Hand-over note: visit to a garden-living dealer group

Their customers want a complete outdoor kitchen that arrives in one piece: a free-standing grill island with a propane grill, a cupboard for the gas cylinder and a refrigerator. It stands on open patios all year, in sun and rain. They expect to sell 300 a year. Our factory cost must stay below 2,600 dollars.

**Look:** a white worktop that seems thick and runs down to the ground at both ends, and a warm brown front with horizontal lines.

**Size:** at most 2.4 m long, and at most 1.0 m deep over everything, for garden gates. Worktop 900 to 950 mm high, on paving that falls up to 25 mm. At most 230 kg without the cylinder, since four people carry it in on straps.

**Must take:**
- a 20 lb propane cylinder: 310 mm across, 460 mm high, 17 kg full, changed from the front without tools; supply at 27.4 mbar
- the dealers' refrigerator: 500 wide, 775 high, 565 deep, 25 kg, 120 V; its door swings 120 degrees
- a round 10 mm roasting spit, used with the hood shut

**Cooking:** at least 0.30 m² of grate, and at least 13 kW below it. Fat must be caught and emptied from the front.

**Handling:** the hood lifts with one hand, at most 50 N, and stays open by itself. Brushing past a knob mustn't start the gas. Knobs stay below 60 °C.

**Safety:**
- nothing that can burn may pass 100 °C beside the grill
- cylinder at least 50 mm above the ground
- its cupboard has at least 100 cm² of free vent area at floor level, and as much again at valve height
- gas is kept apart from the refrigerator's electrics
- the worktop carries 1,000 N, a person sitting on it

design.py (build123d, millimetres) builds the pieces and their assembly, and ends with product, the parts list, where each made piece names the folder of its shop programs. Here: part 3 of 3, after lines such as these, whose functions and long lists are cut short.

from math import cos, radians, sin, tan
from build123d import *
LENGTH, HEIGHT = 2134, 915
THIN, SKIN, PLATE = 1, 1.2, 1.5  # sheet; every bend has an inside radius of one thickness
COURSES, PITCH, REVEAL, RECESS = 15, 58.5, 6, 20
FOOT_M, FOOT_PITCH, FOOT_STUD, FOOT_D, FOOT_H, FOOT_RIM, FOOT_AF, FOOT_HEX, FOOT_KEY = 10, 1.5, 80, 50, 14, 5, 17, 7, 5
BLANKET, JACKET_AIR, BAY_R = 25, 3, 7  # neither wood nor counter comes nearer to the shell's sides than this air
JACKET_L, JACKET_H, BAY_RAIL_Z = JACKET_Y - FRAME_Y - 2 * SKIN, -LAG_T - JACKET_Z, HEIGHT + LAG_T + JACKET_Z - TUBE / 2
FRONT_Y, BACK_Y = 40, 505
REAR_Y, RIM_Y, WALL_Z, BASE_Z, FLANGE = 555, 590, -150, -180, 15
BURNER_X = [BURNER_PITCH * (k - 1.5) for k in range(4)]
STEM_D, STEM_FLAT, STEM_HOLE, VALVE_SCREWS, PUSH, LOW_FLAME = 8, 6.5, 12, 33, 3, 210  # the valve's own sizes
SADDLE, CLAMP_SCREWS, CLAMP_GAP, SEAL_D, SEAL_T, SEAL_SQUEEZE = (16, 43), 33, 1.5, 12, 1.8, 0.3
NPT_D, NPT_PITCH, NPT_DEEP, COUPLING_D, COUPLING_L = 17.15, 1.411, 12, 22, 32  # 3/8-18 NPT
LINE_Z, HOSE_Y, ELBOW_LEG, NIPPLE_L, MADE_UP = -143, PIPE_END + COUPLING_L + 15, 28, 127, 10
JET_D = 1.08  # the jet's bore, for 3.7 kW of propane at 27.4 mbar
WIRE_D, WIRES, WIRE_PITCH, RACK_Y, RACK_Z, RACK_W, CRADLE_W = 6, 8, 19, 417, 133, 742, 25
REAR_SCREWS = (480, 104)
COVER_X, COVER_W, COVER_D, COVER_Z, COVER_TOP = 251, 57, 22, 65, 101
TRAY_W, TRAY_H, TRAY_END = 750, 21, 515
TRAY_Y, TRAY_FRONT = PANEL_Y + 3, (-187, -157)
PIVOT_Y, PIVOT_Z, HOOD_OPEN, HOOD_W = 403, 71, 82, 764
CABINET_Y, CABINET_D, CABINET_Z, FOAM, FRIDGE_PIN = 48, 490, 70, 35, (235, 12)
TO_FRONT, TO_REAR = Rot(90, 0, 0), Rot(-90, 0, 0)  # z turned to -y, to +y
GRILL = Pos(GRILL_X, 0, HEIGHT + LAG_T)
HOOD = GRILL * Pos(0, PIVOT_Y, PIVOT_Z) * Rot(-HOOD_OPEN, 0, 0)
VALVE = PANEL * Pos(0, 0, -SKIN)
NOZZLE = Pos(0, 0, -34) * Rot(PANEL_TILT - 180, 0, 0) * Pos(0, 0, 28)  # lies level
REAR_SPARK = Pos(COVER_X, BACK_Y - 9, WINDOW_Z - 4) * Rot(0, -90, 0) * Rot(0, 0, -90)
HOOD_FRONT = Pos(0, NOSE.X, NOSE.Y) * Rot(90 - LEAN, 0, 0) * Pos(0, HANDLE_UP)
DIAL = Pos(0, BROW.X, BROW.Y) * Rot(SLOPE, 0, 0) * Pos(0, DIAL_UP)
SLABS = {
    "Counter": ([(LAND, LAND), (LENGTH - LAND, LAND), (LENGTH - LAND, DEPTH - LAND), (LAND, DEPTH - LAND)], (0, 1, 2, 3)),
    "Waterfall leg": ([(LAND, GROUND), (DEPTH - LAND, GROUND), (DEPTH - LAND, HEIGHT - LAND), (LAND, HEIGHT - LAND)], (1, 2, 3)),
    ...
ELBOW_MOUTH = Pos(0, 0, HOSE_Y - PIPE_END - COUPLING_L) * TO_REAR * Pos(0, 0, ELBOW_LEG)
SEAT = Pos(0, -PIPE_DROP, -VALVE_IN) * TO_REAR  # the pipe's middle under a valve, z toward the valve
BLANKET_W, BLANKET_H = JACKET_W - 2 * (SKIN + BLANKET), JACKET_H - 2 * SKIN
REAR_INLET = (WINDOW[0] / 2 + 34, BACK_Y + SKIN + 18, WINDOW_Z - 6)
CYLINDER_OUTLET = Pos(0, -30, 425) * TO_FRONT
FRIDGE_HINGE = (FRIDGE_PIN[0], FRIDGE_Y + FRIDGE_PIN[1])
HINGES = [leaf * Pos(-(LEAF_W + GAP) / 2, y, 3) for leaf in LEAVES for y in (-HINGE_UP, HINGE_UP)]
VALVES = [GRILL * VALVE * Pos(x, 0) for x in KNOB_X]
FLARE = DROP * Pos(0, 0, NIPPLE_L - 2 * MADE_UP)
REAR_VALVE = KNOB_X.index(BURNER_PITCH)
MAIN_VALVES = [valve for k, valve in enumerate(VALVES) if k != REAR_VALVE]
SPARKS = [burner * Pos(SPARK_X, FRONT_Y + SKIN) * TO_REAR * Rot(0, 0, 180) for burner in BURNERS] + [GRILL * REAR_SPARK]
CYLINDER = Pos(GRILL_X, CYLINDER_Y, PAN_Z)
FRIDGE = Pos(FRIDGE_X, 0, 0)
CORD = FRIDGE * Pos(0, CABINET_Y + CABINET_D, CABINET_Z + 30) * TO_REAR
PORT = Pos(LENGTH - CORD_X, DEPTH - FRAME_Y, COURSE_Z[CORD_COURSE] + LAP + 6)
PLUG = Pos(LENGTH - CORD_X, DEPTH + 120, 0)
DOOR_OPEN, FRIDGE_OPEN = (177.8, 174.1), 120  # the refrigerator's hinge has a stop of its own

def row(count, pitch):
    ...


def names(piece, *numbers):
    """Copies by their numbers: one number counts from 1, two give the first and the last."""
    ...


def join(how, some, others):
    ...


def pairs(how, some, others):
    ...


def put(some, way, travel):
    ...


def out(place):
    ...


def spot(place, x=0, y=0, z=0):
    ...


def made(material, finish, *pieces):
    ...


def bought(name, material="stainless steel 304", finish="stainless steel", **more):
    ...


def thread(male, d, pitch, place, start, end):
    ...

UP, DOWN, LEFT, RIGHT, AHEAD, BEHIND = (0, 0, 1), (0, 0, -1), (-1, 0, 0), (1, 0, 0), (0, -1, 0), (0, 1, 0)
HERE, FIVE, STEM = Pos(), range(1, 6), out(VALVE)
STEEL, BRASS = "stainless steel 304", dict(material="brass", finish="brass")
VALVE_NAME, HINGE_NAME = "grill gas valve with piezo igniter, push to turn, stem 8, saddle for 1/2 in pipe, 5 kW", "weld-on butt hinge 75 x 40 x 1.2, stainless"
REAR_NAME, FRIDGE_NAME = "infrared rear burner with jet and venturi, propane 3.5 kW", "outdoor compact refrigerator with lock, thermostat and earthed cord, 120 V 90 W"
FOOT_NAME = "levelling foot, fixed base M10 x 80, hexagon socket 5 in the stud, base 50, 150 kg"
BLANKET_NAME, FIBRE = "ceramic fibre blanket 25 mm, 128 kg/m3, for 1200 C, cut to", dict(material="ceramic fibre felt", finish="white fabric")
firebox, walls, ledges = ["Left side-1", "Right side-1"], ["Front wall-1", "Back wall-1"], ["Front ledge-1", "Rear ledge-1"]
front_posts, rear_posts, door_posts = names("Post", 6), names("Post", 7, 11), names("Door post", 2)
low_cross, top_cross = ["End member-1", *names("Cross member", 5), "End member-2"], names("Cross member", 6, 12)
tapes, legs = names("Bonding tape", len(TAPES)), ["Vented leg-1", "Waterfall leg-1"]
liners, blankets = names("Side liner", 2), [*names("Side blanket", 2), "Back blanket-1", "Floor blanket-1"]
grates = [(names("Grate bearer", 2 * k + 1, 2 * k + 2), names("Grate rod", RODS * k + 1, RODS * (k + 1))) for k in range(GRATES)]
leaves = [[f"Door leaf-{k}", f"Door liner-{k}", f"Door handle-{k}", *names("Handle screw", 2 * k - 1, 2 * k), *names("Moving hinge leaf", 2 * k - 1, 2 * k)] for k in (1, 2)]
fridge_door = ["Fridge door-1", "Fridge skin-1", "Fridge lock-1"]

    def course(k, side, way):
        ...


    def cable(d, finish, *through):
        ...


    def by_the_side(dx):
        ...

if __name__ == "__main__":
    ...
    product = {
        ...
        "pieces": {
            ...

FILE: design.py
            **made("fibre cement", "#553a2d paint", "Grill board"),  # in place of cedar, as it touches the jacket
            **made("phenolic laminate", "#f0f0ee plastic", *SLABS, "Vented leg", "Corner block"),
            **made(STEEL, "stainless steel", "Vent", "Door jamb", "Door rail", "Door leaf", "Door handle", "Heat shield", "Shield back", "Left side", "Right side", "Rim trim",
                   "Front wall", "Back wall", "Rear housing", "Front ledge", "Rear ledge", "Side liner", "Rack cradle", "Igniter cover", "Burner tube", "Burner mouth", "Burner tail", "Air shutter",
                   "Control panel", "Panel cap", "Manifold", "Flame tamer", "Grate rod", "Grate bearer", "Rack wire", "Rack bearer", "Grease tray", "Tray front", "Hood skin", "Hood liner",
                   "Hood end", "Hood handle", "Handle doubler", "Tray back", "Pipe fork", "Pipe cap", "Leg bracket"),
            **made("stainless steel 430", "stainless steel", "Door liner"),
            **made("aluminium 6061-T6", "aluminium", "Bezel", "Knob"),
            "Rivet nut": bought("blind rivet nut M10, flat head, sheet 1-3.5, steel", "zinc steel", "zinc steel", threads=[thread(False, 10, 1.5, HERE, -10, -20)]),
            "Foot stud": bought(FOOT_NAME, "zinc steel", "zinc steel", grams=48, threads=[thread(True, FOOT_M, FOOT_PITCH, HERE, 0, FOOT_STUD)]),
            "Foot base": bought(FOOT_NAME, "pa6", "black plastic", grams=9.7),
            "Foot nut": bought("ISO4032 M10", "zinc steel", "zinc steel"),
            "Board screw": bought("countersunk self-tapping screw 2.9 x 16, stainless", threads=[thread(True, 2.9, -1.1, HERE, -2, -16)]),
            "Bonding tape": bought("double-sided EPDM bonding tape 25 x 3.2, for 130 C", "rubber EPDM", "black rubber"),
            "Heat tape": bought("self-adhesive glass-fibre stove tape 15 x 3, for 550 C", "glass fibre", "black fabric", grams=15),
            "Side blanket": bought(f"{BLANKET_NAME} {JACKET_L:.0f} x {BLANKET_H:.0f}", **FIBRE, grams=400),
            "Back blanket": bought(f"{BLANKET_NAME} {BLANKET_W:.0f} x {BLANKET_H:.0f}", **FIBRE, grams=550),
            "Floor blanket": bought(f"{BLANKET_NAME} {BLANKET_W:.0f} x {JACKET_L - BLANKET:.0f}", **FIBRE, grams=1330),
            "Cylinder strap": bought("stainless band clamp 25 x 0.8 with a toggle latch, for a 20 lb cylinder", grams=220, flexible=True),
            "Vent screw": bought("TAPPING 3.5x13"),
            "Jamb screw": bought("TAPPING 4.2x9.5"),
            "Sheet screw": bought("TAPPING 4.2x9.5"),
            "Bracket screw": bought("TAPPING 4.2x9.5"),
            "Strap screw": bought("TAPPING 4.2x9.5"),
            "Rim screw": bought("TAPPING 4.2x13"),
            "Catch screw": bought("TAPPING 2.9x9.5"),
            "Shutter screw": bought("TAPPING 2.9x6.5"),
            "Valve screw": bought("ISO7045 M4x8"),
            "Clamp screw": bought("ISO7045 M4x8"),  # with thread lock
            "Rear burner screw": bought("ISO7045 M4x8"),
            "Handle screw": bought("ISO7045 M5x8"),  # with thread lock
            "Set screw": bought("ISO4026 M5x16"),  # with thread lock
            "Electrode nut": bought("ISO4035 M8x1"),
            "Dial nut": bought("ISO4035 M10"),
            "Pivot nut": bought("ISO4032 M6"),
            "Packing washer": bought("ISO7089 M6"),
            "Nut washer": bought("ISO7089 M6"),
            "Pivot washer": bought("ISO7089 M8", **BRASS),
            "Pivot bolt": bought("stainless shoulder screw 8 x 6, M6, high-temperature thread lock", threads=[thread(True, 6, 1, HERE, 0, -11)]),
            "Fixed hinge leaf": bought(HINGE_NAME),
            "Moving hinge leaf": bought(HINGE_NAME),
            "Magnetic catch": bought("magnetic catch 46 x 14, 4 kg", "abs", "black plastic", grams=15),  # the door's liner is its strike
            "Hood bumper": bought("push-in silicone bumper 10 x 6", "silicone", "grey rubber"),
            "Thermometer": bought("bimetal hood thermometer, dial 60, M10, to 400 C", grams=60, threads=[thread(True, 10, 1.5, HERE, 0, -10)]),
            "Electrode": bought("spark electrode M8x1, ceramic 5 x 55", "alumina ceramic", "white glazed ceramic", grams=11, threads=[thread(True, 8, 1, HERE, 0, -10)]),
            "Valve body": bought(VALVE_NAME, **BRASS, grams=120, threads=[
                thread(False, 8, 1, NOZZLE, 0, -7), *[thread(False, 4, 0.7, SEAT * Pos(0, y), CLAMP_GAP, CLAMP_GAP + 8) for y in row(2, CLAMP_SCREWS)],
                *[thread(False, 4, 0.7, Pos(x, 0), 0, -4) for x in row(2, VALVE_SCREWS)]]),
            "Valve plug": bought(VALVE_NAME, **BRASS),
            "Valve stem": bought(VALVE_NAME),
            "Valve seal": bought("saddle seal 6 x 12 x 1.8 of the gas valve, FKM for 200 C", "rubber FKM", "black rubber"),
            "Valve clamp": bought("clamp strap of the gas valve, for 1/2 in pipe"),
            "Gas jet": bought(f"gas jet M8x1, {JET_D} mm", **BRASS, threads=[thread(True, 8, 1, HERE, 0, -6)]),
            "Line union": bought("union M8x1 on a corrugated stainless gas line", **BRASS, threads=[thread(True, 8, 1, HERE, 0, -6)]),
            # These four are sold with tapered threads, and made up with gas sealant; they are drawn parallel
            "Inlet coupling": bought("weld-on coupling 3/8 NPT x 32, stainless", threads=[thread(False, NPT_D, NPT_PITCH, HERE, COUPLING_L, COUPLING_L - NPT_DEEP)]),
            "Inlet elbow": bought("street elbow 3/8 NPT", **BRASS, threads=[thread(True, NPT_D, NPT_PITCH, HERE, 0, -MADE_UP), thread(False, NPT_D, NPT_PITCH, ELBOW_MOUTH, 0, -NPT_DEEP)]),
            "Drop pipe": bought("pipe nipple 3/8 NPT x 5 in, stainless", threads=[thread(True, NPT_D, NPT_PITCH, HERE, z, z + 15) for z in (-MADE_UP, NIPPLE_L - MADE_UP - 15)]),
            "Flare adapter": bought("gas adapter 3/8 NPT female to 3/8 SAE flare", **BRASS, threads=[thread(False, NPT_D, NPT_PITCH, HERE, 0, NPT_DEEP)]),
            "Rear burner case": bought(REAR_NAME, grams=900, threads=[thread(False, 4, 0.7, Pos(x, BACK_Y + SKIN, REAR_SCREWS[1]) * TO_REAR, 0, 10) for x in row(2, REAR_SCREWS[0])]),
            "Rear burner tiles": bought(REAR_NAME, "cordierite ceramic", "#cdbb9e paint", grams=300),
            "Gas cylinder": bought("propane cylinder 20 lb", "steel", "white paint", grams=17000, threads=[thread(True, 33.3, 4.23, CYLINDER_OUTLET, 4, 20)]),
            "Regulator": bought("propane regulator 27.4 mbar with Acme nut and hose", "zinc", "zinc steel", grams=450, threads=[thread(False, 33.3, 4.23, HERE, 4, 20)]),
            "Fridge cabinet": bought(FRIDGE_NAME, "steel", "black paint", inside="white plastic", grams=19000),
            "Fridge shelf": bought(FRIDGE_NAME, "glass", "clear", grams=1200),
            "Fridge door": bought(FRIDGE_NAME, "abs", "black plastic", grams=2200),
            "Fridge skin": bought(FRIDGE_NAME, grams=1400),
            "Fridge lock": bought(FRIDGE_NAME, "zinc", "chrome"),
            "Cord grip": bought(FRIDGE_NAME, "pvc", "black plastic"),
            "Fridge plug": bought("moulded plug NEMA 5-15P on the refrigerator's cord", "pvc", "black plastic", grams=27),
        },
        "bodies": {
            "island": ["Sill-1"],
            "hood": ["Hood skin-1", "Hood liner-1", "Hood handle-1", "Thermometer-1", "Dial nut-1", *names("Hood end", 2), *names("Hood bumper", 2), *names("Handle doubler", 2)],
            "left door": leaves[0], "right door": leaves[1], "fridge door": fridge_door,
            "tray": ["Grease tray-1", "Tray front-1", "Tray back-1"],
            **{f"plug {k}": [f"Valve plug-{k}"] for k in FIVE},
            **{f"knob {k}": [f"Valve stem-{k}", f"Knob-{k}", f"Set screw-{k}"] for k in FIVE},
        },
        "joins": [
            # The frame is MIG welded, and powder coated as one
            *join("weld", ["Sill-1"], front_posts + door_posts + low_cross), *join("weld", ["Sill-2"], rear_posts + low_cross),
            *join("weld", ["Rear rail-1"], rear_posts + top_cross),
            *join("weld", ["Short rail-1"], front_posts[:2] + top_cross[:2]), *join("weld", ["Long rail-1"], front_posts[2:] + top_cross[2:]),
            *join("weld", ["Bay rail-1"], front_posts[1:3] + door_posts), *join("weld", ["Bay rail-2"], top_cross[1:3]),
            *join("weld", ["Cylinder floor-1"], low_cross[1:4] + ["Cylinder hoop-1", "Cylinder stay-1"]), *join("weld", ["Fridge floor-1"], low_cross[4:6]),
            *join("weld", ["Partition-1"], [low_cross[3], top_cross[2], front_posts[2], rear_posts[2]]),
            *join("weld", ["Jacket shell-1"], ["Jacket front-1", "Jacket back-1", "Bay rail-1", *top_cross[1:3]]), ["Jacket back-1", "Bay rail-2", "weld"],
            *pairs("crimp", names("Rivet nut", 8), 4 * ["Sill-1"] + 4 * ["Sill-2"]),  # drawn as sold, without the collar that setting raises
            # The counter is bedded on rubber tape; mitres and blocks are bonded with epoxy
            *pairs("glue", tapes, [*top_cross, "Bay rail-2", "Rear rail-1"]),
            *join("glue", ["Counter-1"], [*tapes, *legs, *names("Corner block", 2), "Short apron-1", "Long apron-1", "Rear apron-1"]),
            *join("glue", legs[:1], ["Corner block-1", "Left return-1", "Right return-2"]),
            *join("glue", legs[1:], ["Corner block-2", "Left return-2", "Right return-1"]),
            *pairs("glue", ["Short apron-1", "Long apron-1", "Rear apron-1", "Rear apron-1"], ["Left return-1", "Right return-1", "Left return-2", "Right return-2"]),
            # Stainless sheet is TIG welded at its edges and spot welded where it laps; rods are resistance welded
            *join("weld", names("Door jamb", 2), names("Door rail", 2)), *pairs("weld", names("Door leaf", 2), names("Door liner", 2)),
            *pairs("weld", names("Fixed hinge leaf", 4), 2 * ["Door jamb-2"] + 2 * ["Door jamb-1"]),
            *pairs("weld", names("Moving hinge leaf", 4), 2 * ["Door leaf-1"] + 2 * ["Door leaf-2"]),
            ["Shield back-1", "Heat shield-1", "weld"], *join("glue", names("Heat tape", 2), ["Jacket shell-1"]), *join("rests", blankets, ["Jacket shell-1"]),
            *join("weld", firebox, walls + ["Rear housing-1"]), *pairs("weld", ledges, walls), *pairs("weld", liners, firebox[::-1]), *join("weld", liners, walls),
            *pairs("weld", names("Rim trim", 2), firebox), *pairs("weld", names("Rack cradle", 2), firebox),
            *pairs("weld", names("Burner mouth", 4) + names("Burner tail", 4), 2 * names("Burner tube", 4)), *join("weld", names("Panel cap", 2), ["Control panel-1"]),
            *join("weld", ["Pipe cap-1", "Inlet coupling-1"], ["Manifold-1"]), *join("clamp", names("Valve clamp", 5), ["Manifold-1"]),
            *join("rests", names("Flame tamer", 4), ledges),
            *[one for bearers, rods in grates for one in join("weld", bearers, rods) + pairs("rests", bearers, ledges)],
            *join("weld", names("Rack bearer", 3), names("Rack wire", WIRES)), *pairs("rests", ["Rack bearer-1", "Rack bearer-3"], names("Rack cradle", 2)),
            *join("weld", ["Tray front-1", "Tray back-1"], ["Grease tray-1"]),
            *join("weld", names("Hood end", 2), ["Hood skin-1", "Hood liner-1"]), *join("weld", ["Hood handle-1", *names("Handle doubler", 2)], ["Hood skin-1"]),
            *join("snap", names("Hood bumper", 2), ["Hood skin-1"]),
            ["Gas cylinder-1", "Cylinder floor-1", "rests"], ["Cylinder strap-1", "Gas cylinder-1", "clamp"], ["Fridge cabinet-1", "Fridge floor-1", "rests"],
        ],
        "joints": [
            # The hood's weight holds it shut, and open 16 degrees past its balance point; between the two a hand does
            {"name": "hood", "type": "hinge", "on": "island", "moves": "hood", "at": spot(HOOD), "axis": RIGHT, "range": [0, HOOD_OPEN], "holds_by": "hand"},
            # Magnets hold the three doors shut; open, they swing freely
            {"name": "left door", "type": "hinge", "on": "island", "moves": "left door", "at": spot(HINGES[0]), "axis": DOWN, "range": [0, DOOR_OPEN[0]]},
            {"name": "right door", "type": "hinge", "on": "island", "moves": "right door", "at": spot(HINGES[2]), "axis": UP, "range": [0, DOOR_OPEN[1]]},
            {"name": "fridge door", "type": "hinge", "on": "island", "moves": "fridge door", "at": spot(FRIDGE, *FRIDGE_HINGE, CABINET_Z), "axis": UP, "range": [0, FRIDGE_OPEN]},
            {"name": "tray", "type": "slide", "on": "island", "moves": "tray", "at": spot(GRILL, z=BASE_Z), "axis": AHEAD, "range": [0, TRAY_END - TRAY_Y], "comes_out": True},
            *[{"name": f"gas {k}", "type": "hinge", "on": "island", "moves": f"plug {k}", "at": spot(valve), "axis": list(STEM), "range": [0, LOW_FLAME], "after": {f"push {k}": PUSH}} for k, valve in zip(FIVE, VALVES)],
            *[{"name": f"push {k}", "type": "slide", "on": f"plug {k}", "moves": f"knob {k}", "at": spot(valve), "axis": list(-STEM), "range": [0, PUSH]} for k, valve in zip(FIVE, VALVES)],
        ],
        "stops": [
            {"joint": "hood", "at": 0, "between": ["Hood end-1", "Rim trim-1"]},
            {"joint": "hood", "at": HOOD_OPEN, "between": ["Hood bumper-1", "Control panel-1"]},
            {"joint": "left door", "at": 0, "between": ["Door liner-1", "Magnetic catch-1"]},
            {"joint": "right door", "at": 0, "between": ["Door liner-2", "Magnetic catch-2"]},
            {"joint": "left door", "at": DOOR_OPEN[0], "between": ["Door leaf-1", "Left return-1"]},
            {"joint": "right door", "at": DOOR_OPEN[1], "between": ["Door handle-2", "Middle board-4"]},
            {"joint": "tray", "at": 0, "between": ["Tray front-1", "Left side-1"]},
        ],
        "cables": [
            cable(12, "stainless steel", (spot(CYLINDER * CYLINDER_OUTLET, z=125), AHEAD), (spot(GRILL, 300, 300, -450), BEHIND), (spot(FLARE, z=33), UP)),  # braided hose
            cable(8, "stainless steel", (spot(VALVES[REAR_VALVE] * NOZZLE, z=14), BEHIND), (spot(GRILL, BURNER_X[-1], 29, -120), RIGHT), *by_the_side(-4),
                  (spot(GRILL, 335, 545, -100), UP), (spot(GRILL, 335, 535, 30), UP), (spot(GRILL, *REAR_INLET), LEFT)),  # the rear burner's line
            cable(3, "white rubber", (spot(VALVES[REAR_VALVE], 0, 16, -38), -STEM), (spot(GRILL, 300, -5, -55), RIGHT), (spot(GRILL, 330, 10, -120), DOWN), *by_the_side(6),
                  (spot(GRILL, 375, 548, -100), UP), (spot(GRILL, 360, 548, -40), UP),
                  (spot(GRILL, COVER_X + COVER_W - 12, BACK_Y + 5, REAR_SPARK.position.Z), AHEAD), (spot(SPARKS[4], z=-34), LEFT)),
            *[cable(3, "white rubber", (spot(valve, 0, 16, -38), -STEM), (spot(spark, 5, 14, -58), DOWN), (spot(spark, z=-34), BEHIND)) for valve, spark in zip(MAIN_VALVES, SPARKS)],  # spark leads, all five in glass-fibre sleeves; the firebox is their return
            cable(8, "black rubber", (spot(CORD), BEHIND), (spot(CORD, z=32), BEHIND), (spot(PORT, y=-20), BEHIND), (spot(PORT, y=25), BEHIND),
                  (spot(PLUG, 0, -70, 90), DOWN), (spot(PLUG, 0, -13, 13), BEHIND)),  # the refrigerator's cord, for an outlet with ground-fault protection
        ],
        "order": [
            {"put": ["Sill-1"]}, put(low_cross, BEHIND, 50), put(["Sill-2"], BEHIND, 50),
            put(["Cylinder floor-1", "Fridge floor-1"], UP, 50), put(["Cylinder hoop-1", "Cylinder stay-1"], UP, 50),
            put(front_posts + rear_posts, UP, 50), put(door_posts, UP, 50), put(["Partition-1"], UP, 850),
            put(["Bay rail-1"], AHEAD, 50), put(["Short rail-1", "Long rail-1", "Rear rail-1"], UP, 50),
            put(top_cross, UP, 50), put(["Bay rail-2"], UP, 50),
            {"group": "shell", "steps": [{"put": ["Jacket shell-1"]}, put(["Jacket front-1"], AHEAD, 30), put(["Jacket back-1"], BEHIND, 30)]}, put(["@shell"], UP, 250),
            put(names("Rivet nut", 8), DOWN, 30), put(names("Foot stud", 8) + names("Foot base", 8), DOWN, 90), put(names("Foot nut", 8), UP, 50),
            # The long mitres are closed on the bench, so that the frame's length doesn't matter to them
            {"group": "counter", "steps": [{"put": ["Counter-1"]}, put(legs, DOWN, 50), put(names("Corner block", 2), DOWN, 50)]},
            put(tapes, UP, 20), put(["@counter"], UP, 920),
            *[{"put": some, "path": [first, [x, 0, 0], [0, -700, 0]]} for k, x in ((1, 260), (3, -260)) for some, first in (
                (names("Leg bracket", k, k + 1), [0, 0, 30]), (names("Bracket screw", k, k + 1), [x / 10, 0, 0]), (names("Bracket screw", k + 4, k + 5), [0, 0, 30]))],
            *[step for k in range(COURSES) for step in course(k, False, AHEAD)],
            put(["Left return-1", "Right return-1"], AHEAD, 30), put(["Short apron-1", "Long apron-1"], AHEAD, 30),
            {"put": ["Gas cylinder-1"], "path": [[0, 0, 80], [0, -600, 0]]}, put(["Regulator-1"], AHEAD, 300),
            {"put": ["Cylinder strap-1"], "in_place": "opened"}, put(["Strap screw-1"], BEHIND, 200),
            *[{"group": f"leaf {k}", "steps": [
                {"put": [f"Door leaf-{k}"]}, put([f"Door liner-{k}"], BEHIND, 30),
                put(names("Fixed hinge leaf", 2 * k - 1, 2 * k) + names("Moving hinge leaf", 2 * k - 1, 2 * k), way, 30),
                put([f"Door handle-{k}"], AHEAD, 30), put(names("Handle screw", 2 * k - 1, 2 * k), BEHIND, 40)]} for k, way in ((1, LEFT), (2, RIGHT))],
            {"group": "doors", "steps": [
                {"put": ["Door rail-1"]}, put(names("Door jamb", 2), UP, 50), put(["Door rail-2"], UP, 50), put(["@leaf 1"], AHEAD, 50), put(["@leaf 2"], AHEAD, 50),
                put(names("Magnetic catch", 2), BEHIND, 50), put(names("Catch screw", 4), DOWN, 30)]},
            put(["@doors"], AHEAD, 100),
            put(names("Packing washer", 4), BEHIND, 720),
            *[{"put": [f"Jamb screw-{k}"], "path": [[-80 if k < 3 else 80, 0, 0], [0, 720, 0]]} for k in range(1, 5)],

            *[{"put": [f"Side blanket-{k}"], "path": [[x, 0, 0], [0, 0, 250]]} for k, x in ((1, 30), (2, -30))], put(["Back blanket-1"], UP, 250), put(["Floor blanket-1"], UP, 250),
            {"group": "shield", "steps": [{"put": ["Heat shield-1"]}, put(["Shield back-1"], UP, 30)]},
            put(names("Heat tape", 2), UP, 20), put(["@shield"], UP, 220),
            *[{"group": f"burner {k}", "steps": [{"put": [f"Burner tube-{k}"]}, put([f"Burner mouth-{k}"], AHEAD, 30), put([f"Burner tail-{k}"], BEHIND, 30)]} for k in range(1, 5)],
            {"group": "igniter", "steps": [{"put": ["Igniter cover-1"]}, put(["Electrode-5"], LEFT, 50), put(["Electrode nut-5"], RIGHT, 60)]},
            {"group": "panel", "steps": [{"put": ["Control panel-1"]}, put(["Panel cap-1"], LEFT, 30), put(["Panel cap-2"], RIGHT, 30)]},
            {"group": "controls", "steps": [
                {"put": ["Manifold-1"]}, put(["Pipe cap-1"], LEFT, 30), put(["Inlet coupling-1"], BEHIND, 30), put(names("Valve seal", 5), Plane(VALVE).y_dir, 30),
                put(names("Valve body", 5) + names("Valve plug", 5) + names("Valve stem", 5), Plane(VALVE).y_dir, 30),
                put(names("Valve clamp", 5), -Plane(VALVE).y_dir, 30), put(names("Clamp screw", 10), -Plane(VALVE).y_dir, 30),
                put(names("Gas jet", 4) + ["Line union-1"], BEHIND, 20), put(["@panel"], STEM, 150), put(names("Bezel", 5), STEM, 40),
                put(names("Valve screw", 10), STEM, 40), put(names("Knob", 5), STEM, 30), put(names("Set screw", 5), -Plane(VALVE).y_dir, 30)]},

            {"group": "hood", "steps": [
                {"put": ["Hood skin-1"]}, put(names("Handle doubler", 2), -out(HOOD * HOOD_FRONT), 30), put(["Hood end-1"], LEFT, 30), put(["Hood liner-1"], AHEAD, 30), put(["Hood end-2"], RIGHT, 30),
                put(["Hood handle-1"], out(HOOD * HOOD_FRONT), 30),
                put(["Thermometer-1"], out(HOOD * DIAL), 60), put(["Dial nut-1"], -out(HOOD * DIAL), 60), put(names("Hood bumper", 2), -out(HOOD), 20)]},
            {"group": "grill", "steps": [
                {"put": ["Right side-1"]}, put(["Side liner-1", "Rack cradle-2"], LEFT, 30), put(["Rim trim-2"], RIGHT, 30), put(walls, LEFT, 30),
                put(["Front ledge-1"], BEHIND, 30), put(["Rear ledge-1"], AHEAD, 30), put(["Side liner-2"], LEFT, 50), put(["Left side-1"], LEFT, 30), put(["Rim trim-1"], LEFT, 30), put(["Rack cradle-1"], RIGHT, 30),
                put(["Rear housing-1"], BEHIND, 130),
                {"put": ["Rear burner case-1", "Rear burner tiles-1"], "path": [[0, 3, 0], [0, 0, -130], [0, 100, 0]]}, put(names("Rear burner screw", 2), AHEAD, 30),
                put(["@igniter"], AHEAD, 30), put(names("Sheet screw", 5, 6), AHEAD, 30),
                *[{"put": [f"@burner {k}"], "path": [[0, 0, 3], [0, -560, 0]]} for k in range(1, 5)],
                {"put": names("Sheet screw", 4), "path": [[0, 0, 80], [0, -600, 0]]}, put(names("Air shutter", 4), AHEAD, 60), put(names("Shutter screw", 4), DOWN, 30),
                {"put": names("Electrode", 4), "path": [[0, 80, 0], [0, 0, 150]]}, put(names("Electrode nut", 4), AHEAD, 50),
                put(["@controls"], AHEAD, 700), put(names("Sheet screw", 7, 8), LEFT, 30), put(names("Sheet screw", 9, 10), RIGHT, 30),
                {"put": ["Pipe fork-1"], "path": [[-40, 0, 0], [0, 110, 0]]}, put(names("Sheet screw", 11, 12), BEHIND, 60),
                put(["Pivot washer-1"], LEFT, 30), put(["Pivot washer-2"], RIGHT, 30), put(["@hood"], (0, 1, 0.3), 300),
                put(["Pivot bolt-1"], LEFT, 30), put(["Pivot bolt-2"], RIGHT, 30), put(["Nut washer-1"], RIGHT, 30), put(["Nut washer-2"], LEFT, 30),
                put(["Pivot nut-1"], RIGHT, 30), put(["Pivot nut-2"], LEFT, 30)]},
            # The grill slides in from the front, and is piped while the back is still open
            put(["@grill"], AHEAD, 650), put(names("Rim screw", 4), UP, 30),
            put(["Inlet elbow-1"], BEHIND, 180), put(["Drop pipe-1"], DOWN, 60), put(["Flare adapter-1"], DOWN, 30),
            *[step for k in range(COURSES) for step in course(k, True, BEHIND)],
            put(["Left return-2", "Right return-2"], BEHIND, 30), put(["Rear apron-1"], BEHIND, 30),
            put(names("Vent", 6), BEHIND, 30), put(names("Vent screw", 24), BEHIND, 30), put(names("Vent", 7, 8), LEFT, 30), put(names("Vent screw", 25, 32), LEFT, 30),
            {"put": names("Flame tamer", 4), "path": [[0, 0, 66], [0, -560, 0]]},
            *[step for k, (bearers, rods) in enumerate(grates) for step in (
                {"group": f"grate {k}", "steps": [{"put": bearers}, put(rods, UP, 30)]}, {"put": [f"@grate {k}"], "path": [[0, 0, 20], [0, -580, 0]]})],
            {"group": "rack", "steps": [{"put": names("Rack bearer", 3)}, put(names("Rack wire", WIRES), UP, 30)]}, {"put": ["@rack"], "path": [[0, 0, 12], [0, -400, 0]]},
            {"group": "tray", "steps": [{"put": ["Grease tray-1"]}, put(["Tray front-1"], AHEAD, 30), put(["Tray back-1"], BEHIND, 30)]}, put(["@tray"], AHEAD, 600),
            {"put": ["Fridge cabinet-1", "Cord grip-1", *names("Fridge shelf", 2), *fridge_door], "path": [[0, 0, 10], [0, -560, 0]]}, put(["Fridge plug-1"], BEHIND, 50),
        ],
        "show": [
            {"move": {"push 1": PUSH, "push 3": PUSH}, "seconds": 0.3},
            {"move": {"gas 1": 90, "gas 3": 90}, "seconds": 0.7},
            {"move": {"push 1": 0, "push 3": 0, "hood": HOOD_OPEN}, "seconds": 1.3},
            {"move": {"left door": 110, "right door": 110, "fridge door": 95, "tray": 200}, "seconds": 1.6},
            {"move": {"left door": 0, "right door": 0, "fridge door": 0, "tray": 0, "hood": 0}, "seconds": 1.6},
            {"move": {"gas 1": 0, "gas 3": 0}, "seconds": 0.5},
        ],
        "carries": [{"on": ["Counter-1"], "newtons": 1000}],
        "spec": {
            "size": [LENGTH, None, None], "use": "outdoor", "volts": 120, "watts": 90,  # the refrigerator's; the burners give 4 x 3.7 and 3.5 kW
            "hot": {"Rear burner tiles-1": 850, "Rear burner case-1": 450, **dict.fromkeys(names("Burner tube", 4) + names("Burner tail", 4), 600), **dict.fromkeys(liners + walls, 300),
                    **dict.fromkeys(names("Burner mouth", 4), 80)},  # a tube is this hot at its ports only; gas and air cool its front end
            "mates": [["Inlet coupling-1", "NPT 3/8"]],
            "flows": [{"of": "propane", "bar": 0.0274, "in": spot(FLARE, z=20), "out": spot(valve * NOZZLE, z=-2),
                       "open": {f"gas {k}": 90}, "shut": {f"gas {k}": 0}, "bore": 3} for k, valve in ((1, VALVES[0]), (REAR_VALVE + 1, VALVES[REAR_VALVE]))],
        },
    }
